**Product**
A driverless tracked sprayer for orchards and vineyards. It drives itself along the rows and blows a fine spray into the trees on both sides.

**Who needs it, and why**
A rental firm lends it to fruit growers during the spraying season. Drivers are scarce, and crews should stay out of the spray. Each week brings a new user, rough ground, knocks, mud and a pressure washer.

**Goals and targets**
- Spray tank: 1,200 L
- Spraying: at least 35 L/min at 20 bar, reaching 4 m to each side; the dose must vary with side and height
- Work: 4 hours between refuelling or charging stops
- Speed: at least 2 km/h on level ground
- Slope: climbs 20° with a full tank
- Ground: at most 55 kPa average pressure when full; 150 mm clearance

**Limits**
- Width 1.5 m, height 1.9 m, length 3.6 m, over everything that sticks out
- Empty mass 1,800 kg, for the firm's trailers
- On-board electrical system of 72 V and 14.4 kW continuous, to suit the firm's workshop and test gear

**Safety**
- Openings in fixed guards to ISO 13857
- People ahead and behind are detected by devices of performance level d, and the machine stops before it reaches them
- The stop must not depend on software

**Environment**
- Outdoors, 0 to 40 °C, with dust, wet leaves and crop chemicals

**Service**
- Everything that needs regular care, such as fuses, filters and nozzles, is reached without lifting the bodywork off

**Volume and cost**
- 150 machines a year
- A mid-priced machine: cost matters, but a breakdown in the spraying season costs the firm more than a sturdier part

---

**What the full tank asks of the tracks**

I budget 1,500 kg empty, but my present estimate is nearer 1,640 kg. With 1,200 L aboard I therefore reckon with 2,840 kg, or 27.9 kN. On 20° the slope takes 9.5 kN, and rolling at 8% takes 2.1 kN. The sprocket has twelve teeth at 72 mm pitch, so its pitch radius is 137.5 mm. That makes 11.6 kN × 0.1375 / 2 = 800 N m a side.

A 3 kW motor gives 19.1 N m at 1,500 rpm. Through a 60:1 reducer at 80% that is 915 N m, with 1,300 N m at peak. Turning on the spot is harder. At a friction of 0.8, with 1.31 m of contact and a 1.12 m gauge, each track needs a pull of 0.8 × 27.9 × 1.31 / (4 × 1.12) = 6.5 kN, or 890 N m. Rolling adds 150 N m, and the sum lies above the rated torque but below the peak. Full-tank turns should be wide ones.

The tracks are 230 mm wide, so the contact area is 2 × 1.31 × 0.23 = 0.60 m² and the mean pressure is 46 kPa.

**Where the power comes from**

Fan and pump draw 90 A and 60 A at 72 V, or 10.8 kW. Level travel takes about 2.3 kW and the electronics 0.5 kW, so spraying needs 13.6 kW. Four hours on cells alone means 54 kWh. My 7.56 kWh pack weighs 75 kg, so that would be 540 kg of battery. Even without engine, generator and fuel tank the machine would reach about 1,950 kg, which is over the limit. I choose a 14.4 kW diesel generator, with the 105 Ah pack to cover climbs and turns.

The engine goes in the nose, the tank in the middle, and pump and fan at the tail. Exchanging engine and pump would spare the long cables. It would also move some 125 kg back by 2 m, and the full machine's centre with it by about 90 mm. I estimate that centre at 1,280 mm from the hood's rear face and 750 mm up. On 20° it moves back 270 mm, which leaves 180 mm to the rear road roller. The exchange would halve that.

**Frame and running gear**

The deck is welded from 60 × 40 × 3 tube under a 3 mm plate. Two 80 × 80 × 4 beams join it to the track frames. Saw, laser and press brake suit 150 machines a year and need no dedicated tools. The track frames are 12 mm S355 plates, because stones and roller loads reach them first.

The sprocket sits in front, close to the nose's weight, so driving ahead tensions the whole upper run. At 20° the idler feels 2 × 5.8 = 11.6 kN. Its recoil spring is set to 13 kN, by 38 mm at 343 N/mm, and stays still. At 1,300 N m the 18 × 11 × 70 key presses with 43 kN on 52 × 4 mm, or 208 MPa, so the hub is C45. The rollers are ductile iron castings on two sealed 6307 bearings each, behind labyrinth shields.

**A tank that the oven won't take**

HDPE stands up to crop chemicals, and rotational moulds are affordable at this volume. A single moulding would be the better tank, but our moulder's oven takes no cavity of this size. I split it into two halves and fuse their inner end walls on a land 40 mm wide. Windows in those walls let the liquid through. What remains ties the sides together and damps the surge.

Padded posts stand in troughs in the end walls. Four pads of 40 × 120 mm take a 10 kN stop at 0.52 MPa. Two straps hold the tank down.

**Moving air past the nozzles**

A 680 mm axial rotor draws air in at the tail. A cone and back wall turn it out through a gap 129 mm wide over 220° of arc. I estimate 6.3 m³/s, which leaves through 0.22 m² at 29 m/s. The rotor sits directly on its motor, so there is no belt in the airstream. The motor gives 6,000 W / 262 rad/s = 23 N m against an estimated 19 to 22, which is a thin margin. The torque must be measured on the first fan, and the blades' mould changed to a flatter pitch if it exceeds 23.

Nine blades a machine, 1,350 a year, justify an injection mould in glass-filled nylon. Flats on their collars fix the pitch between two aluminium hub halves. The HDPE shroud clears the tips by 7 mm. Its bolts float 3.5 mm each way, so that it can be centred on the rotor.

Ten nozzles of 4 L/min each have their own pulsed valve, so dose follows side and height. The three-diaphragm pump gives 95 L/min, and what the nozzles leave stirs the tank. It runs at 1,500 / 2.8 = 536 rpm by a two-rib belt.

**Heat, wires and stopping**

The engine stands under its own canopy. A fan there blows 0.6 m³/s out through the nose, which 18 kW warms by 25 K. The canopy drops over the wired engine, because its leads lie in slots that open downward.

The main cables to battery, fan and pump run under the deck through grommets. The spray hoses stay in the rear bay, except the suction hose, which comes from the tank's sump under the deck. Stop buttons, bumper edge and three safety radars act on one relay. It opens two contactors in series after the point where battery and generator meet, so both sources are cut without software. The brakes hold 30 × 60 = 1,800 N m a side.

**Building it and reaching it**

The welded chassis gets its bumper edge, drives, rollers and tracks first. Battery, power box, engine and canopy follow, then pump, tank and the fan unit built on a bench. The hood is then lowered over everything, and the nose panel is screwed on last.

Two side hatches open on the pump, belt and suction filter. A lid in the bonnet reaches the fuses and the engine's top, and a screwed nose panel its front. The battery lowers and draws out to the rear.

**Check against the brief**

- **Size: met.** 3,220 of 3,600 mm long and about 1,353 of 1,500 mm wide over the side sensors. The height is about 1,705 of 1,900 mm with the deflectors at their steepest.
- **Empty mass: not shown.** My estimate of 1,640 kg is over my own budget and within a tenth of the 1,800 kg limit, so the machine must be weighed before release.
- **Tank: met only when brim-full.** My sum reaches 1,200 L only near the neck, which leaves no room for foam, so the tank must grow before its moulds are ordered.
- **Ground pressure: met** at 46 of 55 kPa on average. The centre lies about 205 mm behind the middle of the contact, so the rear rollers press about twice as hard.
- **Clearance: met,** 176 mm under the lower drive ribs against 150.
- **Climb: met for torque,** 800 of 915 N m. The balance is to be tested with a full tank, and so is the grip on wet leaves.
- **Speed: met,** 50 rpm gives 0.72 m/s, or 2.6 km/h against 2.
- **Spray: flow met** at 40 L/min against 35, at 20 bar, and dose by side and height with ten separate valves. The 4 m reach is to be tested.
- **Supply: not shown at 40 °C.** The generator's rating, 14.4 kW at 72 V, leaves nothing for heat. If a full-load run falls short, it needs a larger engine.
- **Four hours: to be tested.** 30 L should last about five.
- **Guards: met at inlet, outlet and belt, missed at the cooling fan.** The inlet's slots are at most 14.4 mm, and under 10 where the blades are nearer than 120. The outlet's squares are 29 mm and over 120 mm from the blades. The cooling fan's 8 mm slots lie under 19 mm from its blades and need 20, so it must get a guard with slots of at most 6. The belt shield's slot alone would open by up to 39 mm beside the motor shaft, only 3 mm from the pulley. A 140 mm disc on the motor's face therefore shifts with the motor and shuts it. It leaves 3 mm round the shaft, and 5 mm to the shield, which it overlaps by at least 70 − 58 = 12 mm; a slot of 5 mm needs 10.
- **Detection and stopping: to be tested ahead and behind, missed at the flanks.** The radars are rated to level d, but the whole chain needs validation, and no safety sensor watches the flanks, where a turning machine can crush someone. Before release, safety radars there must act on the same relay. One a side isn't enough, for at 0.5 m its 120° span 2 × 0.5 × tan 60° = 1.7 m of a flank 3.2 m long. Their number and places have to be worked out, and their fields tested between trees, whose leaves may trip them.
- **Service: met** by hatches, lid and nose panel; the nozzles are reached from outside, through the outlet gap.
- **Heat, dust, wet leaves, washing and chemicals: to be tested.**
- **Cost: not costed.** The parts list has yet to be priced.

One more weak spot: the roof is 1.5 mm sheet, which alone would not carry a person, and whoever fills the tank may climb up. Under its flat part, tubes of 50 × 25 × 2 therefore run from hoop to hoop, with cross tubes between them. A person with a canister, 1.2 kN, bends the longest tube with 1.2 × 1,115 / 4 = 335 N m, or 150 MPa. A hoop, taken as a plain beam of 1,216 mm, gets 365 N m, or 200 MPa; the steel yields at 235. A step's jolt is still to be reckoned in, and may call for thicker hoops. The sheet may still dent between the tubes. The slopes beside them and the bonnet stay bare sheet. Nobody should stand there, and no-step signs must say so.

The model still lacks the safety radars at the flanks, the cooling fan's finer guard, the larger tank and the no-step signs.

design.py (build123d, millimetres) builds the pieces and their assembly, and ends with product, the parts list, where each made piece names the folder of its shop programs. Its other words: bodies: what moves as one, the first standing still; joins: how the copies of a body hold; joints: a tree, each at 0 in the pose drawn; stops: copies that meet at the end of a range; loops: pins that close a linkage; couples: gears, screws, belts and cables; springs: their two ends; cables: drawn only; order: each copy with the way it comes from, and how far; show: about six seconds of the product at work; carries: the load of its use; yearly: how many are made in a year; spec: the ratings, loads, sizes and flows of such a product; drives: what moves each axis; tools: tool points with their payload. Part 1 of 6:

FILE: design.py
"""Autonomous tracked orchard sprayer, 1200 L, 72 V diesel-electric. x to the right, y forward from the hood's rear face, z up."""
import functools
import math
from collections import defaultdict
from contextlib import contextmanager

from build123d import *


# ---------------------------------------------------------------- chassis
DECK_Z = 585  # top of the deck frame
DECK_L = 2550
DECK_HALF = 625
DECK_T = 3  # floor plate
FLOOR_Z = DECK_Z + DECK_T
RAIL = (40, 60, 3)  # tube: width, height, wall
RAIL_X = DECK_HALF - RAIL[0] / 2
RAIL_Z = DECK_Z - RAIL[1] / 2
INSIDE_HALF = DECK_HALF - RAIL[0]
BEAM = (80, 80, 4)
BEAM_Y = (860, 1690)
BEAM_Z = 255
CROSS_Y = (330, 580, BEAM_Y[0], 1250, 1470, BEAM_Y[1], 1990, 2270)
POST_X = 390
BRACE = (40, 40, 3)
BRACE_Z = (270, 560)  # at the beam and at the deck
BRACE_RUN = BEAM_Y[0] - BEAM[0] / 2 - RAIL[0]
BRACE_ANGLE = math.degrees(math.atan2(BRACE_Z[1] - BRACE_Z[0], BRACE_RUN))
REAR_BRACE_X = 380
FRONT_BRACE_X = 60
BUMPER = (40, 100, 3)
BUMPER_Z = 530
EDGE_DEEP, EDGE_RAIL_T, EDGE_BOLT_X, EDGE_LEAD_X, EDGE_BOLT_Z = 90, 14, (-500, -200, 200, 500), -300, 504  # switching cushion on the bumper
SPANNER_HOLE = 24  # in the bumper's back wall: the bolts clamp its front wall only
CAP_T = 3
ARM = (80, 40, 3)
ARM_L = 380
ARM_Z = 540
FAN_POST_X, FAN_POST_Y, FAN_POST_L = 150, 23, 720
BAY_T, BAY_END, BAY_TOP = 4, 342, 1320  # plates that brace the fan posts
BAY_X = FAN_POST_X + RAIL[1] / 2 + BAY_T
FIREWALL_Y, FIREWALL_T, FIREWALL_HALF, FIREWALL_TOP = 1883, 3, 570, 1320  # its front face
TRAY_T, TRAY_HALF, TRAY_BOLT_X = 4, 350, (-250, 0, 250)  # battery tray
CLINCH_HOLE, RIVET_NUT_HOLE, RIVET_NUT_HEAD = 8.7, {6: 9, 8: 11}, 1.5  # for M6 clinch nuts and for rivet nuts
BOSS_D, BOSS_L = 30, 21  # tapped weld boss
PLATE_WASHER, FLOAT_HOLE = (30, 4), 15  # an M8 bolt under this washer floats 3.5 each way in its hole
LOW_RADAR_T, LOW_RADAR_HALF, FRONT_RADAR_Z, REAR_RADAR_Z = 4, (82, 35), 400, 488  # brackets of the safety radars, under the bumper and under the deck
REAR_RADAR_X, REAR_RADAR_TURN = 490, 35  # behind each track, turned outward

# ---------------------------------------------------------------- tracks
TRACK_X = 560  # half the gauge
TRACK_W = 230
TRACK_PITCH = 72
CARCASS, TREAD = 17, 18
GUIDE_IN, GUIDE_OUT, GUIDE_H = 16, 32, 22  # guide lugs, from the track's middle
WINDOW = (42, 28)  # for a sprocket tooth
ROLLER_R, ROLLER_W, ROLLER_WAIST, TREAD_IN = 75, 130, 46, 38
ROLLER_Z = CARCASS + TREAD + ROLLER_R
ROLLER_Y = [830 + 262 * k for k in range(6)]
SPROCKET_Y, SPROCKET_Z, SPROCKET_R = 2230, 285, 125
TEETH, TOOTH_R, SPROCKET_T = 12, 146, 20
CORD_R = TEETH * TRACK_PITCH / 2 / math.pi  # pitch line on the sprocket
RUN_Z = SPROCKET_Z + SPROCKET_R  # underside of the top run
IDLER_Y, IDLER_R, IDLER_W = 647, 115, 112
IDLER_Z = RUN_Z - IDLER_R
TOP_ROLLER = (1390, RUN_Z - ROLLER_R)
WALL_T, WALL_GAP = 12, 144  # track frame plates; they are welded 0.5 wider apart, and the axle bolts draw them in
WALL_OUT = WALL_GAP / 2 + WALL_T
FRAME_X = TRACK_X - WALL_OUT  # inboard face of the track frame
LOBE_R = 27
COVER_T = 4
COVER_BOLTS = [(1283, 225), (905, 225), (2010, 200)]
CHEVRON_Y, CHEVRON_PITCH, CHEVRON_Z = 1365, 155, 257
TAIL_SLOT_Y, TAIL_SLOT_L = 1960, 150  # the forked slot ahead of the chevrons
AXLE_D, AXLE_FIT, END_FLOAT = 35, 34.98, 0.3  # g6, for the inner rings stand still
AXLE_FLATS, AXLE_SUNK, NOTCH_PLAY, AXLE_WASHER = 22, 1, 0.4, (13, 35, 5)  # each end lies with two flats in a notch, short of the plate's outer face, under a DIN 6340 washer
BEARING_D, BEARING_W, BEARING_MID = 80, 21, 49.5  # 6307-2RS, static rating 19 kN against 11 kN at the recoil stop
SEAT_D, SEAT_DEPTH, SHIELD_L, CORE_R = BEARING_D - 0.02, 26, 12, 30  # N7
TAKE_UP, SLACKEN, RECOIL = 20, 40, 20  # the idler's travel: rearward for a worn track, forward to lift the track off, and against its spring
FORK_T, FORK_H, FORK_REACH, FORK_TAIL, FORK_HEAD_T = 8, 60, 160, 28, 20
HORN_Y, HORN_HALF, GUIDE_BAR = (IDLER_Y - TAKE_UP - 42, 800), 43, (8, 12)  # the frame's horn, and the bars on it that guide the fork
IDLER_AXLE_L = IDLER_W + 2 * (BEARING_W + SHIELD_L - SEAT_DEPTH)
ROD_D, ROD_L, ROD_NUT = 20, 500, 18
SPRING_D, SPRING_WIRE, SPRING_COILS, SPRING_L, SPRING_FREE = 100, 20, 9, 275, 313
SPRING_SEAT_T, STOP_TUBE, ANCHOR_T = 20, (57, 3), 20
SPRING_END = FORK_HEAD_T + SPRING_L  # from the fork's throat
ANCHOR_Y = IDLER_Y + FORK_REACH + SPRING_END + SPRING_SEAT_T + 3 * ROD_NUT + SLACKEN
MUD_Z, MUD_T, MUD_Y = 215, 6, (840, 2040)  # mud plate between the frame plates
SHAFT_D, SHAFT_KEY = 60, (18, 11, 70, 7)  # DIN 6885: width, height, length, depth in the shaft
REDUCER_SPIGOT, REDUCER_PCD = 130, 165  # IEC flange B5-200
HUB_START, HUB_L, HUB_D, HUB_FLANGE, HUB_PCD = 30, 80, 90, 150, 120
MOTOR_AXIS = -125  # travel motor, from the reducer's flange
DRIVE_RIB_T, DRIVE_RIB_OFF, DRIVE_POST_Y = 8, 101, CROSS_Y[-1]  # ribs over and under the reducer, from its axis, and a post from the upper one to the deck

# ---------------------------------------------------------------- hood (heights above the deck frame, inner faces)
SKIN, SKIN_R = 1.5, 3
EDGE_BREAK = (0.2, 0.5)  # least and most: blanks that aren't tumbled are brushed on both faces before bending; their edges are drawn square
SECTION = [(623.5, 1), (673.5, 180), (662, 680), (575, 785), (330, 845)]  # sill, crease, shoulder, eaves, roof
NOSE_Z = 515  # the shoulder at the nose
HATCH_L, BONNET_Y = 790, 1950
HATCH_GAP = 3
HOOP, HOOP_R = (30, 30, 2), 110
HOOP_X = 608
HOOP_Y = (SKIN + HOOP[0] / 2, HATCH_L, BONNET_Y - HOOP[0] / 2)
ROOF_TUBE, ROOF_TUBE_X, ROOF_CROSS_Y = (50, 25, 2), 260, (165, 325, 480, 635, 925, 1070, 1590, 1740)  # under the flat of the roof, to carry a person; they pass filler and antennas
SILL_W, SILL_T = 30, 8
SILL_X = SECTION[0][0] - SILL_W / 2
SILL_BOLT_Y = (120, 450, DECK_L - 80)  # behind and ahead of the tracks
VENT_Y, VENT_Z, VENT_W, VENT_H, VENT_GAP, VENT_FALL = 2070, 560, 140, 118, 32, 0.22
VENT_HOLE, VENT_PITCH = 12, 15.5
SONAR_Y, SONAR_Z = 2125, 213
LATCH_Z, LATCH_W, LATCH_H = 88, 120, 105
GAUGE_X, GAUGE_Z, GAUGE_D = 575, 628, 150
FILLER_D = 420
ANTENNA_Y = (400, 1800)
HINGE_D, HINGE_L, HINGE_RISE, HINGE_SPAN = 12, 60, 7, 710  # each hinge lies over a hoop and a rib
HATCH_OPEN = 67.5
RIB_T, RIB_DEEP, RIB_Y = 6, 25, (44, 770)  # inside each hatch; front faces
HATCH_TUBE, HATCH_TUBE_LAND = (60, 30, 2), 5  # from rib to rib, and the room round it for its weld
STRUT_FOOT, STRUT_HEAD, LUG_Y = (565, 420), (530, 758), RIB_Y[0]  # gas spring
LATCH_SCREWS = (104, 89)
GRILLE_SLOT, GRILLE_PITCH, GRILLE_ROWS, GRILLE_X, GRILLE_Z = (128, 10), (138, 16), 23, -450, 260  # the engine's air comes in here and by the side vents
NOSE_OPENING, NOSE_LAP, NOSE_LIP = [(595, 500), (530, 516)], 24, 22  # upper corner of the way to engine, fuel tank and starter battery, and its panel
SERVICE, SERVICE_AT, SERVICE_LAP = (570, 440), 310, 35  # opening in the bonnet: the lids of power box and canopy come out through it
LID_OPEN, LID_HINGE_X, LID_HINGE, LID_HINGE_HOLES = 110, 180, (60, 7, 16), (36, 40)  # hinge: square, leaf, barrel
LID_LATCH_IN = 80  # from the opening's front edge
RADAR, RADAR_Z, RADAR_TILT, RADAR_EARS = (110, 64, 28), 574, 10, 134

# ---------------------------------------------------------------- fan unit (z runs rearward from the hood's rear face)
FAN_Z = 1010
FAN_R, BLADES, BLADE_PITCH = 340, 9, 32  # at the root; at 2500 rpm the rotor moves 6.3 m3/s against 650 Pa and takes 19 to 22 N m
BORE_R = FAN_R + 7
BACK_R, BACK_T, BACK_Z, BACK_FOOT = 478, 3, 18, -450
RIM_T, RIM_W = 3, 15
SHROUD_FRONT, SHROUD_SEAM, SHROUD_REAR = 150, 240, 355
SHROUD_R = (445, 430, 395)  # at those three places
SEAM_STEP, SHROUD_FOOT_X = 3, 340
SHROUD_T = 5
INSERTS, INSERT_T = {6: (14, 24, 13), 8: (18, 32, 19)}, 3  # spin-weld bosses with a brass nut moulded in: hole, flange, depth under the flange
POD_X, POD_TOP, POD_FOOT, POD_REAR, POD_PLUG = 485, -25, -270, 300, (420, -212)
FENDER_R, FENDER_H, FENDER_CENTRE, FENDER_NOTCH = 486, 160, 88, 200
STUB_X, STUB_Y, STUB_R = 400, BACK_FOOT + FENDER_H / 2, 66
SCOOP = (440, 600)  # the air's way in over the fender: radius at z
STAY_R, STAY_ANGLES, STAY_D = 416, (44, 136, -22, 202), 14
CONE_T, CONE_TOP, CONE_R = 2, 200, (105, 275, 305)
# The rotor's 400 Pa drive 0.11 m3/s through the cone and down the cowl, at 13 m/s along the motor's ribs: 480 W warm its case by 35 K, and the air then flushes the pump bay
BLEEDS, BLEED_D, BLEED_R, COWL, COWL_Z = 12, 36, 140, (204, 2), (-95, 140)
# ISO 13857: in the outlet's throat, squares under 30 and a slot under 20 lie over 120 from the blades
THROAT_Z, THROAT_T, THROAT_R, THROAT_BORDER = 121, 3, (186, 400), 6
MESH, MESH_PITCH, THROAT_POST_CELL = 29, 32, (9, 4)
FAN_MOTOR_PCD, FAN_SPIGOT = 150, 110
MOTOR_RING_D, MOTOR_RING_BORE, MOTOR_RING_T = 190, FAN_SPIGOT + 2, 6
MOUNT_Y = (-330, 230)  # bosses on the back wall
ROTOR_Z = 268
FAN_SHAFT, FAN_KEY = 28, (8, 7, 32, 4)  # DIN 6885
FAN_HUB_R, FAN_HUB_LOBE, FAN_HUB_T, FAN_HUB_GAP, FAN_BOLT_R = 100, 112, 20, 0.15, 86  # the gap is the nip on the shanks: the bolts draw it shut, metal to metal
SHANK_D, COLLAR_D, COLLAR_FLATS, COLLAR_T, COLLAR_R = 20, 30, 24, 3, 78  # blade root
BLADE_ROWS = [(115, 76, 4.4, 0), (225, 98, 4, -10), (341, 108, 3, -15)]  # radius, chord, thickness, twist; the tip is rounded to FAN_R
SPINE_END, SPINE_TIP, SPINE_CORE_END = 205, 3, 192  # the hollow shank runs on as a cone and fades into the aerofoil
BLADE_FILLET = 1.6  # half the wall, where spine and aerofoil leave the root's flange
SPOKES, SPOKE_W, SPOKE_D, RING_D, RIM_RING_D = 12, 6, 4, 3, 5  # flat wire, and round
SPOKE_START, SPOKE_KNEE, SPOKE_END, SPOKE_BEND = (30, 484), (358, 428), (365, 359.5), 20
RING_FIRST, RING_PITCH, FACE_RINGS = 72, 16.5, 17
SIDE_RINGS = (0.25, 0.43, 0.61, 0.79)  # down the spokes' legs; ISO 13857: slots under 10 where the blades are 80 to 120 away
TAB_D, TAB_R, TAB_ANGLES, TAB_TOP, TAB_BEND = 4, 376, (0, 60, 120, 180, 210, 330), 415, 5  # hairpins of wire astride the spokes
CAP_R, CAP_RISE, CAP_SKIN = 58, 14, 1
WASHER_M6 = (6.4, 12, 1.6)  # ISO 7089
PIPE_D, PIPE_T, PIPE_R, PIPE_Z, PIPE_ARC = 20, 2, 335, 80, (-20, 66)
PIPE_BEND, PIPE_LEAD, PIPE_MOUTH, PIPE_POSTS = 40, 40, -25, (0, 54)
NOZZLE_ANGLES = (-11, 11, 33, 49, 60)  # the upper two spray past the deflector
NIPPLE_L, VALVE_L, COIL_Z = 8, 44, 48
G14, G14_PITCH, G14_L = 13.157, 1.337, 10  # G1/4, ISO 228
NOZZLE_L, NOZZLE_FLATS, NOZZLE_THREAD, NOZZLE_CAP = 32, 24, 22, (28, 17)
LOOM_ANGLE = -19  # where the valves' lead passes the back wall
TROUGH = [(478, -175), (220, -407)]
DEFLECTOR_T, DEFLECTOR_L, DEFLECTOR_FLANGE, DEFLECTOR_TILT = 2, 228, (62, 16), 29
DEFLECTOR_PIVOT, CLAMP_REACH, DEFLECTOR_SWING = (68, 492), 36, 15
PIVOT_UP, PIVOT_IN = 14, 36  # the pivot on the deflector's flange
BRACKET_T, BRACKET_SCREWS = 3, [(-35, 415), (35, 415)]

# ---------------------------------------------------------------- tank and rear bay
TANK_Y, TANK_L, TANK_HALF, TANK_H, TANK_T = 1145, 1440, 585, 795, 9  # 1200 L
TANK_CORNERS, TANK_END_R = (60, 150), 25
TANK_SEAM, SEAM_EDGE, SEAM_FLANGE, SEAM_TIE = -65, 15, 55, (280, 420)  # from the tank's middle, like neck and sump; the heights of the tie across it
STRAP_Y, STRAP = (HATCH_L, 1644), (40, 3)
GROOVE_Y, GROOVE_W, GROOVE_DEEP, GROOVE_SLOPE = (980, 1340), 70, 25, 45
BEAD_X, BEAD_W, BEAD_DEEP = (100, 290), (140, 60), (60, 45)  # upright troughs in the end walls: wide at the face and at their floor, deep at the rear and at the front
CHOCK_L, FIREWALL_POST_L, WEEP_D = 150, 720, 8  # a padded post stands in each trough, over a cross member
PAD = (40, 20, 120)  # four take a stop's 10 kN at 0.5 MPa; they give as the tank grows, and are picked 15, 20 or 25 thick to suit the moulding
CHOCK_Y = [TANK_Y + end * (TANK_L / 2 - deep + PAD[1] + RAIL[0] / 2) for end, deep in zip((-1, 1), BEAD_DEEP)]
EYE_D, EYE_L, EYE_Z = 20, 40, 35  # a tube on each end of a strap, for its screw
EYE_X = TANK_HALF - GROOVE_DEEP + STRAP[1] + EYE_D / 2
NECK_Y, NECK_H, NECK_BORE = 185, 852, 340
SUMP_Y, SUMP_ENDS, SUMP_HALF, SUMP_DEEP = -155, (-235, 65), 100, 55  # its outlet, and its box, which lies across the seam and drains both halves
SUMP_R, SUMP_EDGE, SUMP_BLEND, SUMP_ROOM = 45, 30, 8, 20  # it hangs free in the deck
AGITATOR, LEVEL = (-410, 62), (-495, 82)  # x and height on the tank's rear face
FILTER_AT, FILTER_HOLE, SUCTION_Z = (-320, 130), 70, 455  # the hose from the sump runs under the deck
FILTER_FEET, FILTER_FOOT_T, FILTER_SPIGOT = 100, 6, 18
UNION_GASKET, UNION_SEAT = (30, 39, 3), 2.4  # between the filter's spigot and the valve, whose swivel nut squeezes it by a fifth
PORT_HOLE, PORT_L, G114 = 50, 22, 41.91  # G1 1/4, ISO 228
PUMP_X, PUMP_Z, PUMP_FEET = 364, 760, (190, 120, 205)  # feet: across, along, middle y
PUMP_MOTOR_Z, PUMP_MOTOR_FEET = 700, (180, 130, 185)
BELT_Y, PULLEYS, PULLEY_W = 368, (100, 280), 36
BELT, BELT_RIBS, BELT_BAND = (12.7, 10, 2.8), 15, 2.5  # two ribs XPA: width, height, datum line below the top
MOTOR_SHIFT = (-12, 24)  # of the pump motor in its slots, to tighten the belt and to lift it off
GUARD_Y, GUARD_FEET, BELT_GUARD_H, GUARD_LAP = (348, 400), (-105, 555), 337, 195
SHIELD_FEET, SHAFT_HOLE = (0, 220), 44  # the plate between the machines and their pulleys
PUMP_MOTOR_FACE, SLOT_PLATE, SLOT_SPACER = 325, (140, 2), (12, 13)  # a disc on the motor's face shuts the motor's slot in that plate: diameters and lengths
REGULATOR_AT, REGULATOR_EARS = (190, 1100), (220, 110)

# ---------------------------------------------------------------- power and controls
BATTERY, BATTERY_Y, BATTERY_EARS = (600, 660, 160), 1275, (640, 560)  # flat, so that once lowered it draws out under the rear beam
GENSET_Y, GENSET_FEET, BUFFER_H = 2270, (560, 340, 40), 30  # feet: across, along, middle x
CRANK_Z, BLOWER_D, GENERATOR_SPIGOT = 190, 296, (180, 8)
EXHAUST, OIL_DRAIN = (-150, 2470), (-150, 2340)
CANOPY_X, CANOPY_Y, CANOPY_H, CANOPY_FOOT = (-283, 402), (2004, 2536), 537, 28  # inner faces of the engine's hot-air box
CANOPY_LID, CANOPY_LID_Y, CANOPY_DOOR, CANOPY_DOOR_Z, CANOPY_LAP = (490, 330), 2235, (632, 456), 844, 25  # the openings in its roof and front
COOLER_X, COOLER_Z, COOLER_D, COOLER_PCD = 215, 912, 305, 340  # the fan that empties it through the nose
FUEL_TANK, FUEL_TANK_Y = (190, 420, 410), 2250
FUEL_X, FUEL_Y = -480, 2150  # its filler
STARTER, STARTER_AT = (130, 240, 200), (515, 2170)
CLAMP_DRAW = 1.5  # the battery clamp's feet stand off the deck, so that its screws pull it onto the battery
PANEL_X, PANEL_Y, PANEL_H, PANEL_WINDOW = (440, 578), 2537, 265, (128, 215, 155)  # switch panel, behind a window in the nose: wide, high, middle
ISOLATOR_Z, ISOLATOR, ISOLATOR_HOLES, SWITCH_Z, SWITCH_PITCH = 700, (74, 60), (92, 84), 815, 66
CONTROLLER, CONTROLLER_HOLES, SOCKET_Z = (150, 220, 70), (134, 180), 35
TRAVEL_CONTROLLER_Z, BAY_CONTROLLER_Y, BAY_CONTROLLER_Z = 850, (118, 270), 790
POWER_BOX, POWER_BOX_Z, POWER_BOX_HOLES, FRONT_ROW = (520, 230, 100), 1255, (550, 90), 68  # its lid lies wholly above the canopy
CASE, CASE_WALL, CASE_EARS = (210, 140, 56), 3, (234, 100)
GLANDS = [-80.5 + 23 * k for k in range(8)]
BOARD, BOARD_Z, BOARD_HOLES = (190, 100, 1.6), 11, (180, -28, 44)
NAVIGATION_AT, DOSING_AT = (430, 1150), (262, 1185)
STOP_Y, STOP_BOX = -250, (80, 120, 55)

# ================================================================ helpers
UP, DOWN, RIGHT, LEFT, AHEAD, BACK = (0, 0, 1), (0, 0, -1), (1, 0, 0), (-1, 0, 0), (0, 1, 0), (0, -1, 0)
ON_FACE = (Align.CENTER, Align.CENTER, Align.MIN)
SIDES = (1, -1)
CLEAR = {3: 3.4, 4: 4.5, 5: 5.5, 6: 6.6, 8: 9, 10: 11, 12: 13.5, 16: 17.5, 20: 22}  # ISO 273
PITCH = {3: 0.5, 4: 0.7, 5: 0.8, 6: 1, 8: 1.25, 10: 1.5, 12: 1.75, 16: 2, 20: 2.5}
HEXAGON = {6: (10, 4, 5.2), 8: (13, 5.3, 6.8), 10: (16, 6.4, 8.4), 12: (18, 7.5, 10.8), 16: (24, 10, 14.8), 20: (30, 12.5, 18)}  # across flats, head, nut


def polar(r, degrees):
    return r * math.cos(math.radians(degrees)), r * math.sin(math.radians(degrees))


def around(r, count, start=0):
    return [polar(r, start + 360 * k / count) for k in range(count)]


def corners(w, h, x=0, y=0):
    return [(x + i * w / 2, y + j * h / 2) for i, j in ((-1, -1), (1, -1), (1, 1), (-1, 1))]


def at(point, z=UP, x=None):
    """A place whose z axis, and x axis if it matters, point as given."""
    return Location(Plane(origin=tuple(point), z_dir=tuple(z), **({"x_dir": tuple(x)} if x else {})))


def outline(points, radius=0):
    """A closed sketch through the points; a third number rounds that corner."""
    if sum(a[0] * b[1] - a[1] * b[0] for a, b in zip(points, points[1:] + points[:1])) < 0:
        points = points[::-1]
    face = Face(Wire.make_polygon([p[:2] for p in points]))
    for p in points:
        if r := (p[2] if len(p) > 2 else radius):
            face = face.fillet_2d(r, [min(face.vertices(), key=lambda v: math.dist((v.X, v.Y), p[:2]))])
    return face


def turned(points, mode=Mode.ADD):
    """Revolves an outline of (radius, z) about z."""
    revolve(Plane.XZ * outline(points), Axis.Z, mode=mode)


def rod(d, start, way, length, mode=Mode.ADD):
    with Locations(at(start, way)):
        Cylinder(d / 2, length, align=ON_FACE, mode=mode)


def holes(d, points, way, depth):
    with Locations(*[at(p, way) for p in points]):
        Cylinder(d / 2, depth, align=ON_FACE, mode=Mode.SUBTRACT)


def through(d, points):
    """Holes along z through the whole piece."""
    holes(d, [(x, y, -500) for x, y in points], UP, 1000)


def block(x, y, z, radius=0, mode=Mode.ADD):
    """A box between the given pairs, its upright edges rounded."""
    extrude(Plane.XY.offset(z[0]) * outline([(x[0], y[0]), (x[1], y[0]), (x[1], y[1]), (x[0], y[1])], radius), z[1] - z[0], UP, mode=mode)


def hexagon(flats, z, height):
    with BuildPart(mode=Mode.PRIVATE) as head:
        extrude(Plane.XY.offset(z) * outline(around(flats / math.sqrt(3), 6)), height, UP)
        edge = min(0.062 * flats, height / 4)
        turned([(0, z), (flats / 2 - 0.01, z), (0.58 * flats, z + edge), (0.58 * flats, z + height - edge), (flats / 2 - 0.01, z + height), (0, z + height)], Mode.INTERSECT)
    return head.part


def tube_section(size):
    w, h, wall = size
    with BuildSketch(mode=Mode.PRIVATE) as section:
        RectangleRounded(w, h, 2 * wall)
        RectangleRounded(w - 2 * wall, h - 2 * wall, wall, mode=Mode.SUBTRACT)
    return section.sketch


def sawn(size, length, start=0, end=0):
    """Rectangular tube along z from 0, its ends mitred about y."""
    with BuildPart(mode=Mode.PRIVATE) as tube:
        extrude(Plane.XY.offset(-100) * tube_section(size), length + 200, UP)
        split(bisect_by=Plane((0, 0, 0), z_dir=(-math.tan(math.radians(start)), 0, 1)), keep=Keep.TOP)
        split(bisect_by=Plane((0, 0, length), z_dir=(-math.tan(math.radians(end)), 0, 1)), keep=Keep.BOTTOM)
    return tube.part


def beside(points, t):
    """The line that runs t to the right of the given one; rounded corners keep their centres."""
    ways = [(Vector(*b[:2]) - Vector(*a[:2])).normalized() for a, b in zip(points, points[1:])]
    line = []
    for p, u, v in zip(points, ways[:1] + ways, ways + ways[-1:]):
        q = Vector(*p[:2]) + Vector(u.Y + v.Y, -u.X - v.X) * (t / (1 + u.dot(v)))
        line.append((q.X, q.Y, p[2] + math.copysign(t, u.cross(v).Z)) if len(p) > 2 else (q.X, q.Y))
    return line


def normal_of(facet):
    return sum((Vector(a).cross(Vector(b)) for a, b in zip(facet, facet[1:] + facet[:1])), Vector()).normalized()


def folded(facets, t, r):
    """Sheet t thick on flat facets, on the side from which their corners run anticlockwise. Where two facets share an edge it is bent, with inside radius r."""
    normals = [normal_of(f) for f in facets]
    edges = [[(Vector(a), Vector(b)) for a, b in zip(f, f[1:] + f[:1])] for f in facets]
    setback, bends = defaultdict(float), []
    for i, j in ((i, j) for i in range(len(facets)) for j in range(i)):
        for k, m in ((k, m) for k, e in enumerate(edges[i]) for m, g in enumerate(edges[j]) if (e[0] - g[1]).length + (e[1] - g[0]).length < 0.01):
            along = (edges[i][k][1] - edges[i][k][0]).normalized()
            angle = math.atan2(normals[i].cross(normals[j]).dot(along), normals[i].dot(normals[j]))
            radius = r if angle > 0 else r + t
            setback[i, k] = setback[j, m] = radius * math.tan(abs(angle) / 2)
            bends.append((i, k, j, m, along, angle, radius))
    flats = []
    for i, (sides, n) in enumerate(zip(edges, normals)):
        ways = [(b - a).normalized() for a, b in sides]
        flats.append([a + (ways[k] * setback[i, (k - 1) % len(sides)] - ways[k - 1] * setback[i, k]) / ways[k - 1].cross(ways[k]).dot(n) if setback[i, k] or setback[i, (k - 1) % len(sides)] else a for k, (a, b) in enumerate(sides)])
    solids = [Solid.extrude(Face(Wire.make_polygon(flat)), n * t) for flat, n in zip(flats, normals)]
    for i, k, j, m, along, angle, radius in bends:
        a, n = flats[i][k], normals[i]
        ends = [(p - a).dot(along) for p in (flats[i][(k + 1) % len(flats[i])], flats[j][m], flats[j][(m + 1) % len(flats[j])])]
        p, q = a + along * max(0, ends[2]), a + along * min(ends[:2])
        solids.append(Solid.revolve(Face(Wire.make_polygon([p, q, q + n * t, p + n * t])), abs(math.degrees(angle)), Axis(a - n * math.copysign(radius, angle), along * math.copysign(1, angle))))
    return solids[0].fuse(*solids[1:], tol=1e-4).clean()


def strips(profile, y0, y1):
    """Facets along y through a profile of (x, z) that runs anticlockwise seen from behind."""
    return [[(a[0], y0, a[1]), (a[0], y1, a[1]), (b[0], y1, b[1]), (b[0], y0, b[1])] for a, b in zip(profile, profile[1:])]


def both_sides(half):
    return [*half, *[(-p[0], *p[1:]) for p in reversed(half)]]


def between(a, b, share):
    return tuple(p + (q - p) * share for p, q in zip(a, b))


def bent(points, radius):
    """The centre line of rod or tube through the points, bent at one radius."""
    with BuildLine(mode=Mode.PRIVATE) as line:
        FilletPolyline(*points, radius=radius)
    return line.wire()


def keyway(shaft, key, length):
    """A hub's keyway to DIN 6885, toward +x."""
    block((0, shaft / 2 + key[1] - key[3] + 0.3), (-key[0] / 2, key[0] / 2), (-length, length), mode=Mode.SUBTRACT)


def key_seat(shaft, key, z):
    with BuildSketch(Plane((shaft / 2 - key[3], 0, z), UP, RIGHT), mode=Mode.PRIVATE) as seat:
        SlotOverall(key[2], key[0])
    extrude(seat.sketch, key[1], RIGHT, mode=Mode.SUBTRACT)


# ================================================================ chassis
def feet(size, x=0):
    return corners(size[0], size[1], x, size[2])


CABLE_Y = FIREWALL_Y + SOCKET_Z
TRAVEL_MOTOR_X = FRAME_X + MOTOR_AXIS
GENSET_MOUNTS = corners(*GENSET_FEET[:2], GENSET_FEET[2], GENSET_Y)
FUEL_EARS = corners(120, FUEL_TANK[1] + 30, FUEL_X, FUEL_TANK_Y)
CLAMP_EARS = [(STARTER_AT[0], STARTER_AT[1] + side * (STARTER[1] / 2 + 22)) for side in SIDES]
GUARD_EARS = [(x, sum(GUARD_Y) / 2) for x in GUARD_FEET]
SHIELD_EARS = [(x, BELT_Y - 4) for x in SHIELD_FEET]
CANOPY_EARS = [(x + side * (CANOPY_FOOT - 11), sum(CANOPY_Y) / 2 + end * 210) for x, side in zip(CANOPY_X, (-1, 1)) for end in SIDES]
FILTER_EARS = corners(FILTER_FEET, FILTER_FEET, *FILTER_AT)
DECK_NUTS = FUEL_EARS + CLAMP_EARS + GUARD_EARS + SHIELD_EARS + CANOPY_EARS + FILTER_EARS  # M6
STRAP_SCREWS = [(side * EYE_X, y) for y in STRAP_Y for side in SIDES]
DECK_BOLTS = feet(PUMP_FEET, PUMP_X) + feet(PUMP_MOTOR_FEET) + GENSET_MOUNTS + STRAP_SCREWS  # M10
POWER_GLANDS = {"pump": -140, "fan": -100, "edge": -60, "minus": -20, "bms": 20, "stop": 60, "plus": 100, "panel": 140}  # x on the power box's underside
ISOLATOR_X, POLE_PITCH = sum(PANEL_X) / 2, 40
ISOLATOR_GROMMETS, PANEL_GROMMET = [(ISOLATOR_X + side * POLE_PITCH / 2, 2370) for side in SIDES], (558, 2340)
DECK_GROMMETS = [(x, CABLE_Y) for x in POWER_GLANDS.values()] + [(side * TRAVEL_MOTOR_X + dx, CABLE_Y) for side in SIDES for dx in (0, -40)] + [(-BAY_X - SOCKET_Z, y) for y in (*BAY_CONTROLLER_Y, BAY_CONTROLLER_Y[0] - 40)] + [*ISOLATOR_GROMMETS, PANEL_GROMMET]
GROMMET_HOLE, SMALL_GROMMET_HOLE, LARGE_GROMMET_HOLE = 30, 16, 32
TRAY_BOLTS = [(x, y) for y in BEAM_Y for x in TRAY_BOLT_X]
STOP_EARS = [(0, STOP_Y + 70), (0, STOP_Y + 95)]
BEAM_NUTS = [(0, -BEAM[1] / 2, FRAME_X + x) for x in TRAY_BOLT_X]
ARM_NUTS = [(x, -ARM[1] / 2, -y) for x, y in STOP_EARS]
SOCKET_HOLE = 24  # lets a socket reach an M10 bolt inside a tube
SILL_BOLTS = [(0, RAIL[1] / 2, y - RAIL[0] / 2) for y in SILL_BOLT_Y]
FAN_POST_BOLTS = [(RAIL[0] / 2, 0, FAN_Z + y - FLOOR_Z) for y in MOUNT_Y]
BUMPER_L = 2 * (DECK_HALF - CAP_T)
EDGE_BOLTS, EDGE_LEAD = ([(BUMPER[0] / 2, EDGE_BOLT_Z - BUMPER_Z, x + BUMPER_L / 2) for x in row] for row in (EDGE_BOLT_X, [EDGE_LEAD_X]))
SPANNER_HOLES = [(-x, y, z) for x, y, z in EDGE_BOLTS]


def make_side_rail():
    with BuildPart() as rail:
        add(sawn(RAIL, DECK_L - RAIL[0], -45, 45))
        holes(FLOAT_HOLE, SILL_BOLTS, BACK, 2 * RAIL[1])
    return rail.part


def make_end_rail():
    return sawn(RAIL, 2 * RAIL_X, -45, 45)


def make_cross_member():
    return sawn(RAIL, 2 * INSIDE_HALF)


def make_post():
    return sawn(RAIL, DECK_Z - RAIL[1] - BEAM_Z - BEAM[1] / 2)


def make_beam():
    with BuildPart() as beam:
        add(sawn(BEAM, 2 * FRAME_X))
        holes(RIVET_NUT_HOLE[8], BEAM_NUTS, AHEAD, BEAM[2] + 1)
    return beam.part


def make_brace():
    return sawn(BRACE, BRACE_RUN / math.cos(math.radians(BRACE_ANGLE)), BRACE_ANGLE, BRACE_ANGLE)


def make_bumper():
    with BuildPart() as bumper:
        add(sawn(BUMPER, BUMPER_L))
        holes(CLEAR[8], EDGE_BOLTS, LEFT, BUMPER[2] + 1)
        holes(SPANNER_HOLE, SPANNER_HOLES, RIGHT, BUMPER[2] + 1)
        holes(SMALL_GROMMET_HOLE, EDGE_LEAD, LEFT, 2 * BUMPER[0])
    return bumper.part


def make_bumper_cap():
    with BuildPart() as cap:
        with BuildSketch():
            RectangleRounded(BUMPER[0] - 2, BUMPER[1] - 2, 2 * BUMPER[2])
        extrude(amount=CAP_T)
    return cap.part


def make_fan_arm():
    with BuildPart() as arm:
        add(sawn(ARM, ARM_L))
        holes(RIVET_NUT_HOLE[6], ARM_NUTS, AHEAD, ARM[2] + 1)
    return arm.part


def make_fan_post():
    with BuildPart() as post:
        add(sawn(RAIL, FAN_POST_L))
        holes(CLEAR[10], FAN_POST_BOLTS, LEFT, 2 * RAIL[0])
        holes(SOCKET_HOLE, FAN_POST_BOLTS, LEFT, RAIL[0] / 2)
    return post.part


def sump_plan(room):
    return outline(both_sides([(SUMP_HALF + room, SUMP_ENDS[0] - room), (SUMP_HALF + room, SUMP_ENDS[1] + room)]), SUMP_R + room)


def make_deck_plate():
    with BuildPart() as plate:
        block((-INSIDE_HALF + 2, INSIDE_HALF - 2), (3, DECK_L - 10), (0, DECK_T), 5)
        through(CLINCH_HOLE, DECK_NUTS)
        through(CLEAR[10], DECK_BOLTS)
        through(GROMMET_HOLE, DECK_GROMMETS)
        through(70, [EXHAUST])
        through(50, [OIL_DRAIN])
        extrude(Pos(0, TANK_Y) * sump_plan(SUMP_ROOM), DECK_T, UP, mode=Mode.SUBTRACT)
        through(FILTER_HOLE, [FILTER_AT])
    return plate.part


LEFT_BAY_STUDS = [p for y in BAY_CONTROLLER_Y for p in corners(*CONTROLLER_HOLES, y, BAY_CONTROLLER_Z)] + corners(*CASE_EARS[::-1], *DOSING_AT)
RIGHT_BAY_STUDS = corners(*REGULATOR_EARS, *REGULATOR_AT)


def bay_wall(studs):
    with BuildPart() as wall:
        with BuildSketch():
            add(outline([(FAN_POST_Y - 14, FLOOR_Z), (BAY_END, FLOOR_Z), (BAY_END, BAY_TOP, 15), (FAN_POST_Y - 14, BAY_TOP, 5)]))
            with Locations((190, 975)):
                RectangleRounded(260, 100, 30, mode=Mode.SUBTRACT)  # way for the motor cables
            with Locations((95, 1240)):
                RectangleRounded(80, 90, 25, mode=Mode.SUBTRACT)  # way for the signal leads
        extrude(amount=BAY_T)
        through(6, studs)
    return wall.part


def make_left_bay_wall():
    return bay_wall(LEFT_BAY_STUDS)


def make_right_bay_wall():
    return bay_wall(RIGHT_BAY_STUDS)


FIREWALL_STUDS = [p for side in SIDES for p in corners(*CONTROLLER_HOLES, side * TRAVEL_MOTOR_X, TRAVEL_CONTROLLER_Z)] + corners(*POWER_BOX_HOLES, 0, POWER_BOX_Z) + corners(*CASE_EARS, *NAVIGATION_AT)


def make_firewall():
    x, top = FIREWALL_HALF, FIREWALL_TOP - 110
    web = [(x, FLOOR_Z, 0), (x, top, 0), (x - 110, FIREWALL_TOP, 0), (110 - x, FIREWALL_TOP, 0), (-x, top, 0), (-x, FLOOR_Z, 0)]
    wings = [[web[1], web[0], (x, FLOOR_Z, -70), (x, top, -30)], [web[5], web[4], (-x, top, -30), (-x, FLOOR_Z, -70)]]
    with BuildPart() as wall:
        add(folded([web, *wings], FIREWALL_T, FIREWALL_T))
        through(6, FIREWALL_STUDS)
    return wall.part


BATTERY_BOLTS = corners(*BATTERY_EARS, 0, BATTERY_Y)


def make_battery_tray():
    x, (y0, y1), edge = TRAY_HALF, BEAM_Y, BEAM[0] / 2
    floor = [(x, y1 - edge - 15, 0), (x, y0 + edge + 15, 0), (x - 20, y0 + edge + 5, 0), (x - 20, y0 - edge, 0), (20 - x, y0 - edge, 0), (20 - x, y0 + edge + 5, 0), (-x, y0 + edge + 15, 0), (-x, y1 - edge - 15, 0), (20 - x, y1 - edge - 5, 0), (20 - x, y1 + edge, 0), (x - 20, y1 + edge, 0), (x - 20, y1 - edge - 5, 0)]
    cheeks = [[b, a, (*a[:2], 70), (*b[:2], 70)] for a, b in (floor[0:2], floor[6:8])]
    with BuildPart() as tray:
        add(folded([floor, *cheeks], TRAY_T, TRAY_T + 1))
        through(CLEAR[8], TRAY_BOLTS + BATTERY_BOLTS)
    return tray.part


RUN_UNDER_Z = DECK_Z - RAIL[1] - 21  # cables along the deck's underside
HANGER_Y = (CROSS_Y[1], CROSS_Y[3], CROSS_Y[5])
HANGER_X = [POWER_GLANDS[line] for line in ("fan", "pump", "stop")]


def make_cable_hanger():
    with BuildPart() as hanger:
        block((-165, 85), (-23, 50), (0, DECK_T), 8)
        through(GROMMET_HOLE, [(x, 0) for x in HANGER_X])
    return hanger.part


WEEP = [(RAIL[0] / 2, 0, 1.5 * WEEP_D)]


def chock(length):
    with BuildPart() as post:
        add(sawn(RAIL, length))
        holes(WEEP_D, WEEP, LEFT, RAIL[2] + 1)
    return post.part


def make_tank_chock():
    return chock(CHOCK_L)


def make_firewall_post():
    """A chock that runs on up behind the power box."""
    return chock(FIREWALL_POST_L)


def make_tank_pad():
    with BuildPart() as pad:
        Box(*PAD, align=ON_FACE)
    return pad.part


RADAR_HOLES, RADAR_SOCKETS = both_sides([(RADAR_EARS / 2, 0)]), both_sides([(15, 0)])


def radar_bracket(top):
    x, y = LOW_RADAR_HALF
    with BuildPart() as bracket:
        extrude(outline(both_sides([(x, -y, 10), (x, top)])), LOW_RADAR_T, UP)
        through(CLEAR[6], RADAR_HOLES)
        through(22, RADAR_SOCKETS)
    return bracket.part


def make_front_radar_bracket():
    return radar_bracket(BUMPER_Z - BUMPER[1] / 2 - FRONT_RADAR_Z)


def make_rear_radar_bracket():
    return radar_bracket(DECK_Z - RAIL[1] - REAR_RADAR_Z)


STRAP_LUG_T = 12


def make_strap_lug():  # under the deck, tapped for a tank strap's screw
    with BuildPart() as lug:
        block((-30, INSIDE_HALF - EYE_X), (-25, 25), (0, STRAP_LUG_T), 4)
        through(10, [(0, 0)])
    return lug.part


def make_plate_washer():
    with BuildPart() as washer:
        Cylinder(PLATE_WASHER[0] / 2, PLATE_WASHER[1], align=ON_FACE)
        Hole(CLEAR[8] / 2)
    return washer.part


SWITCHES = [(ISOLATOR_X + side * SWITCH_PITCH / 2, SWITCH_Z) for side in (-1, 1)]  # key, and front stop button
ISOLATOR_SCREWS = corners(*ISOLATOR_HOLES, ISOLATOR_X, ISOLATOR_Z)


def make_switch_panel():  # stays on the chassis when the hood is lifted
    (x0, x1), top = PANEL_X, FLOOR_Z + PANEL_H
    web = [(x1, FLOOR_Z, 0), (x0, FLOOR_Z, 0), (x0, top, 0), (x1, top, 0)]
    cheeks = [[web[2], web[1], (x0, FLOOR_Z, 70), (x0, top, 25)], [web[0], web[3], (x1, top, 25), (x1, FLOOR_Z, 70)]]
    with BuildPart() as panel:
        add(folded([web, *cheeks], DECK_T, DECK_T))
        with BuildSketch():
            with Locations((ISOLATOR_X, ISOLATOR_Z)):
                RectangleRounded(ISOLATOR[0] + 1, ISOLATOR[0] + 1, 8)
        extrude(amount=-DECK_T, mode=Mode.SUBTRACT)
        through(CLEAR[6], ISOLATOR_SCREWS)
        through(22.3, SWITCHES)  # IEC 60947-5-1
    return panel.part


def make_boss():  # tapped M10
    with BuildPart() as boss:
        turned([(5, 0), (BOSS_D / 2, 0), (BOSS_D / 2, BOSS_L - 1), (BOSS_D / 2 - 1, BOSS_L), (5, BOSS_L)])
    return boss.part


# ================================================================ track frames and wheels
REDUCER_BOLTS = around(REDUCER_PCD / 2, 6, 30)
SPROCKET_BOLTS = around(HUB_PCD / 2, 6, 30)
ROLLER_AXES = [(y, ROLLER_Z) for y in ROLLER_Y] + [TOP_ROLLER]


def notch(centre, angle):
    """An axle's seat: it opens at this angle, its sides take the flats, and its floor the axle's round."""
    wide = AXLE_FLATS + NOTCH_PLAY
    with BuildSketch(mode=Mode.PRIVATE) as seat:
        Circle(AXLE_D / 2)
        Rectangle(2 * AXLE_D, wide, align=(Align.MIN, Align.CENTER))
        Rectangle(4 * AXLE_D, wide, mode=Mode.INTERSECT)
    return Pos(*centre) * Rot(0, 0, angle) * seat.sketch


def frame_plate(top):
    """A side of the track frame in (y, z), with the given upper and front edge: a horn for the idler, and a lobe for each roller."""
    low, under, over = ROLLER_Z + 15, IDLER_Z - HORN_HALF, IDLER_Z + HORN_HALF
    with BuildSketch(mode=Mode.PRIVATE) as plate:
        add(outline([(ROLLER_Y[-1] + LOBE_R, low), (ROLLER_Y[0] - LOBE_R, low), (ROLLER_Y[0] - LOBE_R, 195, 20), (755, under, 20), (HORN_Y[0], under, 8), (HORN_Y[0], over, 8), (HORN_Y[1] + 8, over, 8), *top]))
        for y in ROLLER_Y:
            add(outline([(y - LOBE_R, low), (y - LOBE_R, ROLLER_Z - LOBE_R, LOBE_R - 2), (y + LOBE_R, ROLLER_Z - LOBE_R, LOBE_R - 2), (y + LOBE_R, low)]))
        with Locations((IDLER_Y + (SLACKEN + RECOIL - TAKE_UP) / 2, IDLER_Z)):
            SlotCenterToCenter(TAKE_UP + SLACKEN + RECOIL, AXLE_D + 0.5, mode=Mode.SUBTRACT)
        add([notch(axis, -90 if axis[1] == ROLLER_Z else 90) for axis in ROLLER_AXES], mode=Mode.SUBTRACT)
    return plate.sketch


def make_outer_frame_plate():
    y, z = TOP_ROLLER
    with BuildPart() as plate:
        extrude(frame_plate([(832, 260, 8), (y - 85, 260, 8), (y - 40, z + 30, 20), (y + 40, z + 30, 20), (y + 90, 300, 20), (2040, 300, 20), (2075, 200, 20)]), WALL_T, UP)
    return plate.part


def make_inner_frame_plate():
    (y, z), r = TOP_ROLLER, 108
    with BuildPart() as plate:
        extrude(frame_plate([(830, 305, 8), (y - 70, 305, 8), (y - 40, z + 30, 20), (y + 40, z + 30, 20), (BEAM_Y[1] - 120, z + 30, 20), (BEAM_Y[1] - 50, SPROCKET_Z + r, 20), (SPROCKET_Y + r, SPROCKET_Z + r, r - 2), (SPROCKET_Y + r, SPROCKET_Z - 75, 60)]), WALL_T, UP)
        through(REDUCER_SPIGOT + 0.4, [(SPROCKET_Y, SPROCKET_Z)])
        through(CLEAR[12], [(SPROCKET_Y + a, SPROCKET_Z + b) for a, b in REDUCER_BOLTS])
    return plate.part


DRIVE_RIB_W = FRAME_X - POST_X - RAIL[1] / 2
DRIVE_POST_L = DECK_Z - RAIL[1] - SPROCKET_Z - DRIVE_RIB_OFF - DRIVE_RIB_T


def make_upper_drive_rib():
    """In (y, distance from the frame plate): it runs from a beam's post past the reducer, and its ear carries the drive post"""
    start, ear, far = BEAM_Y[1] - RAIL[0] / 2, DRIVE_POST_Y + RAIL[0] / 2 + 6, DRIVE_RIB_W + RAIL[1] + 6
    with BuildPart() as rib:
        extrude(outline([(start, 0), (SPROCKET_Y + 10, 0), (ear, 45, 10), (ear, far, 8), (ear - 60, far, 20), (ear - 200, DRIVE_RIB_W, 100), (start, DRIVE_RIB_W)]), DRIVE_RIB_T, UP)
    return rib.part


def make_lower_drive_rib():
    start, end = BEAM_Y[1] - BEAM[0] / 2, SPROCKET_Y + 30
    with BuildPart() as rib:
        extrude(outline([(start, 0), (end, 0), (end, 10), (end - 60, DRIVE_RIB_W, 20), (start + 200, DRIVE_RIB_W, 100), (start, 10)]), DRIVE_RIB_T, UP)
    return rib.part


def make_drive_post():
    return sawn(RAIL, DRIVE_POST_L)


def make_mud_plate():
    with BuildPart() as plate:
        block((-WALL_GAP / 2, WALL_GAP / 2), MUD_Y, (0, MUD_T), 3)
    return plate.part


def make_anchor():  # takes the recoil spring's push
    foot = MUD_Z + MUD_T - IDLER_Z
    with BuildPart() as anchor:
        extrude(outline(both_sides([(WALL_GAP / 2, foot), (WALL_GAP / 2, -37), (41, -37, 6), (41, 40, 20)])), ANCHOR_T, UP)
        through(ROD_D + 1, [(0, 0)])
    return anchor.part


def wheel_bore(width):
    """Half the bore of a roller or idler, from its face inward: a 6307 seat, its shoulder, and room for the axle."""
    face = width / 2
    return [(BEARING_D / 2 + 1, face), (SEAT_D / 2, face - 1), (SEAT_D / 2, face - SEAT_DEPTH), (CORE_R, face - SEAT_DEPTH)]


ROLLER_RIM = [(ROLLER_WAIST, TREAD_IN - 6, 6), (ROLLER_R, TREAD_IN), (ROLLER_R, ROLLER_W / 2 - 2), (ROLLER_R - 2, ROLLER_W / 2)]
IDLER_RIM = [(IDLER_R, GUIDE_IN - 4), (IDLER_R - 16, GUIDE_IN - 2.5, 4), (IDLER_R - 30, 10, 6), (55, 11, 8), (52, IDLER_W / 2)]


def wheel(rim, width):
    half = rim + wheel_bore(width)
    with BuildPart() as body:
        turned([*half, *[(r, -z, *round_off) for r, z, *round_off in reversed(half)]])
    return body.part


def make_roller():
    return wheel(ROLLER_RIM, ROLLER_W)


def make_idler():
    return wheel(IDLER_RIM, IDLER_W)


AXLE_TAP, AXLE_DRILL = 30, 37


ROLLER_AXLE, IDLER_AXLE = ((span, span + 2 * (plate - AXLE_SUNK)) for span, plate in ((WALL_GAP, WALL_T), (IDLER_AXLE_L, FORK_T)))  # between the shoulders, and overall

def axle(span, length):
    half = [(0, length / 2 - AXLE_DRILL - 3), (5.1, length / 2 - AXLE_DRILL), (5.1, length / 2 - AXLE_TAP), (6, length / 2 - AXLE_TAP), (6, length / 2), (AXLE_D / 2 - 0.6, length / 2), (AXLE_FIT / 2, length / 2 - 1.5)]
    with BuildPart() as shaft:
        turned([*half, *[(r, -z) for r, z in reversed(half)]])
        with Locations(*[(0, side * (AXLE_FLATS + AXLE_D) / 2, end * (span + AXLE_D) / 2) for side in SIDES for end in SIDES]):
            Box(AXLE_D, AXLE_D, AXLE_D, mode=Mode.SUBTRACT)
    return shaft.part


def make_roller_axle():
    return axle(*ROLLER_AXLE)


def make_idler_axle():
    return axle(*IDLER_AXLE)


SHIELD_R = BEARING_D / 2 + 2.5
SHIELD = [(23, 0), (23, 1), (BEARING_D / 2 - 0.4, 1), (BEARING_D / 2 - 0.4, 6), (SHIELD_R, 6), (SHIELD_R, SHIELD_L - END_FLOAT / 2)]
SHIELD_BORE = AXLE_D + 0.2


def make_mud_shield():  # spaces the bearing's inner ring, and closes the bore by a labyrinth
    with BuildPart() as shield:
        turned([(SHIELD_BORE / 2, 0), *SHIELD, (SHIELD_BORE / 2, SHIELD[-1][1])])
    return shield.part


GUIDE = [(AXLE_D / 2 - 0.5, 0), (AXLE_D / 2, 0.5), (AXLE_D / 2, WALL_T + 2), (22.5, WALL_T + 2), (22.5, WALL_T + 6)]


def make_guide_bush():
    with BuildPart() as bush:
        turned([(CLEAR[12] / 2, 0), *GUIDE, (CLEAR[12] / 2, GUIDE[-1][1])])
    return bush.part


def make_guide_bar():
    with BuildPart() as bar:
        block((HORN_Y[0] + 8, HORN_Y[1]), (-GUIDE_BAR[1] / 2, GUIDE_BAR[1] / 2), (0, GUIDE_BAR[0]))
    return bar.part


def make_fork_arm():
    with BuildPart() as arm:
        extrude(outline([(-FORK_TAIL, -FORK_H / 2, 10), (FORK_REACH, -FORK_H / 2), (FORK_REACH, FORK_H / 2), (-FORK_TAIL, FORK_H / 2, 10)]), FORK_T, UP)
        extrude(notch((0, 0), 180), FORK_T, UP, mode=Mode.SUBTRACT)
    return arm.part


def make_fork_head():
    """Joins the arms, takes the spring, and slides on the rod."""
    wide, high, ear = IDLER_AXLE_L / 2 + FORK_T, SPRING_D / 2 + 2, FORK_H / 2
    with BuildPart() as head:
        extrude(outline(both_sides([(35, -high, 10), (58, -ear, 5), (wide, -ear), (wide, ear), (58, ear, 5), (35, high, 10)])), FORK_HEAD_T, UP)
        through(CLEAR[ROD_D], [(0, 0)])
    return head.part


def make_spring_seat():
    with BuildPart() as seat:
        Cylinder(SPRING_D / 2, SPRING_SEAT_T, align=ON_FACE)
        Hole(ROD_D / 2 + 0.5)
    return seat.part


def make_stop_tube():  # centres the spring, and ends the recoil before it is solid
    with BuildPart() as tube:
        Cylinder(STOP_TUBE[0] / 2, SPRING_L - RECOIL, align=ON_FACE)
        Hole(STOP_TUBE[0] / 2 - STOP_TUBE[1])
    return tube.part


def make_recoil_spring():
    with BuildPart() as spring:
        Cylinder(SPRING_D / 2, SPRING_L, align=ON_FACE)
        Hole(SPRING_D / 2 - SPRING_WIRE)
    return spring.part


SPROCKET_FACE = WALL_OUT - SPROCKET_T / 2 - HUB_START  # the ring's seat on the hub


def make_sprocket():
    with BuildPart() as sprocket:
        with BuildSketch():
            Circle(SPROCKET_R)
            with PolarLocations(0, TEETH):
                add(outline([(SPROCKET_R - 8, -22), (SPROCKET_R + 2, -17.5), (TOOTH_R, -9, 5), (TOOTH_R, 9, 5), (SPROCKET_R + 2, 17.5), (SPROCKET_R - 8, 22)]))
        extrude(amount=SPROCKET_T)
        through(HUB_D + 0.4, [(0, 0)])
        through(CLEAR[12], SPROCKET_BOLTS)
    return sprocket.part


HUB = [(HUB_D / 2 - 1, 0), (HUB_D / 2, 1), (HUB_D / 2, SPROCKET_FACE - 16), (HUB_FLANGE / 2, SPROCKET_FACE - 16), (HUB_FLANGE / 2, SPROCKET_FACE), (HUB_D / 2, SPROCKET_FACE), (HUB_D / 2, HUB_L - 1), (HUB_D / 2 - 1, HUB_L)]


def make_sprocket_hub():
    with BuildPart() as hub:
        turned([(SHAFT_D / 2, 1), (SHAFT_D / 2 + 1, 0), *HUB, (SHAFT_D / 2 + 1, HUB_L), (SHAFT_D / 2, HUB_L - 1)])
        keyway(SHAFT_D, SHAFT_KEY, 2 * HUB_L)
        through(12, SPROCKET_BOLTS)
    return hub.part


END_PLATE_T, END_WASHER_T = 8, 5


def make_end_washer():  # holds a pulley or the fan on its shaft
    with BuildPart() as washer:
        Cylinder(FAN_SHAFT / 2 + 8, END_WASHER_T, align=ON_FACE)
        Hole(CLEAR[10] / 2)
    return washer.part


def make_end_plate():
    with BuildPart() as plate:
        Cylinder(HUB_D / 2 - 4, END_PLATE_T, align=ON_FACE)
        Hole(CLEAR[16] / 2)
    return plate.part


# ================================================================ rubber track
def track_runs():
    """The arcs of the track's inner face, between its straight runs, clockwise from the top of the sprocket: (centre, radius, from, to) in radians."""
    wheels = [((SPROCKET_Y, SPROCKET_Z), SPROCKET_R), ((ROLLER_Y[-1], ROLLER_Z), ROLLER_R), ((ROLLER_Y[0], ROLLER_Z), ROLLER_R), ((IDLER_Y, IDLER_Z), IDLER_R)]
    leaves = [math.atan2(b[1] - a[1], b[0] - a[0]) + math.acos((ra - rb) / math.dist(a, b)) for (a, ra), (b, rb) in zip(wheels, wheels[1:] + wheels[:1])]
    return [(c, r, leaves[k - 1], leaves[k - 1] - (leaves[k - 1] - leaves[k]) % math.tau) for k, (c, r) in enumerate(wheels)]


def track_loop(out):
    """The closed line that lies so far outside the track's inner face."""
    arcs = [[(c[0] + (r + out) * math.cos(t), c[1] + (r + out) * math.sin(t)) for t in (a, (a + b) / 2, b)] for c, r, a, b in track_runs()]
    return [e for arc, after in zip(arcs, arcs[1:] + arcs[:1]) for e in (Edge.make_three_point_arc(*arc), Edge.make_line(arc[2], after[0]))]


def track_places(shift):
    """One place a pitch on the inner face: x along the track, y outward."""
    cord = CORD_R - SPROCKET_R
    loop, places = track_loop(cord), []
    length = sum(e.length for e in loop)
    links = round(length / TRACK_PITCH)
    for k in range(links):
        s = (k + shift) * length / links % length
        for edge in loop:
            if s <= edge.length:
                way = edge.tangent_at(s / edge.length)
                places.append(at(edge.position_at(s / edge.length), UP, way) * Pos(0, -cord))
                break
            s -= edge.length
    return places


def make_track():
    with BuildPart() as track:
        with BuildSketch():
            add(Face(Wire(track_loop(CARCASS))))
            add(Face(Wire(track_loop(0))), mode=Mode.SUBTRACT)
        extrude(amount=TRACK_W / 2, both=True)
        top = CARCASS + TREAD
        lug = outline([(-22, CARCASS - 6), (22, CARCASS - 6), (15, top), (-15, top)])
        guide = outline([(-13, 4), (13, 4), (7, -GUIDE_H), (-7, -GUIDE_H)])
        raised = []
        for side in SIDES:  # blocks staggered by half a pitch, and the cores' guide lugs
            rows = [(lug, side / 4, GUIDE_IN + 2, TRACK_W / 2), (guide, 0.5, GUIDE_IN, GUIDE_OUT)]
            raised += [Solid.extrude(Pos(0, 0, side * z0) * place * face, (0, 0, side * (z1 - z0))) for face, shift, z0, z1 in rows for place in track_places(shift)]
        add(raised)
        with Locations(*track_places(0)):
            Box(WINDOW[0], 4 * CARCASS, WINDOW[1], mode=Mode.SUBTRACT)
    return track.part


def track_cover():
    """Side plate of the right track, in (y, z); its shelf folds in over the frame."""
    shelf = [(1290, 267, 0), (840, 267, 0)]
    face = [(892, 115, 0), (2206, 115, 0), (2265, 346, 0), (2171, 393, 0), (1266 + 30, 393, 0), (1290 + 12, 255, 0), (1290, 255, 0), *shelf]
    with BuildPart() as cover:
        add(folded([face, [shelf[1], shelf[0], (1290, 267, -56), (925, 267, -56), (895, 267, -30), (840, 267, -30)]], COVER_T, COVER_T + 1))
        with BuildSketch(Plane.XY.offset(-1)):
            with Locations(*[(CHEVRON_Y + CHEVRON_PITCH * k, CHEVRON_Z) for k in range(3)]):
                Circle(11)
                add(outline([(45, -30), (72, -30), (105, 0), (72, 30), (45, 30), (78, 0)], 2))
            with Locations((TAIL_SLOT_Y, CHEVRON_Z)):
                half = [(0, 22, 2), (22, 22, 2), (38, 9, 2), (TAIL_SLOT_L, 9, 8)]
                add(outline([*half, *[(y, -z, r) for y, z, r in reversed(half)], (20, 0, 2)]))
        extrude(amount=COVER_T + 2, mode=Mode.SUBTRACT)
        through(CLEAR[10], COVER_BOLTS)
    return cover.part


def make_right_track_cover():
    return track_cover()


def make_left_track_cover():
    return mirror(track_cover(), Plane.XY)


# ================================================================ hood
SILL, CREASE, SHOULDER, EAVES, ROOF = SECTION
NOSE_SHOULDER = between(CREASE, SHOULDER, (NOSE_Z - CREASE[1]) / (SHOULDER[1] - CREASE[1]))
NOSE_EAVES = tuple(n + (e - s) / 8 for n, e, s in zip(NOSE_SHOULDER, EAVES, SHOULDER))
NOSE_ROOF = (ROOF[0], NOSE_EAVES[1] + (ROOF[1] - EAVES[1]) * (NOSE_EAVES[0] - ROOF[0]) / (EAVES[0] - ROOF[0]))
HATCH_TOP = between(ROOF, EAVES, 5 / math.dist(ROOF, EAVES))
HATCH_HALF = (HATCH_L - SKIN) / 2 - HATCH_GAP
HATCH_Y = (HATCH_L + SKIN) / 2
NOSE_SCREWS = both_sides([*[(NOSE_OPENING[0][0] + NOSE_LAP / 2, z) for z in (50, 260, 470)], *[(x, NOSE_OPENING[1][1] + NOSE_LAP / 2) for x in (420, 140)]])  # on the nose, whose x points to the left
RADAR_SCREWS = both_sides([(RADAR_EARS / 2, RADAR_Z)])


def station(point, y):
    return point[0], y, point[1]


def facet_plane(a, b, y, z):
    """The inner face of the right-hand facet from a to b, at y and z: x forward, y up the facet, z outward."""
    return Plane(station(between(a, b, (z - a[1]) / (b[1] - a[1])), y), AHEAD, (b[1] - a[1], 0, a[0] - b[0]))
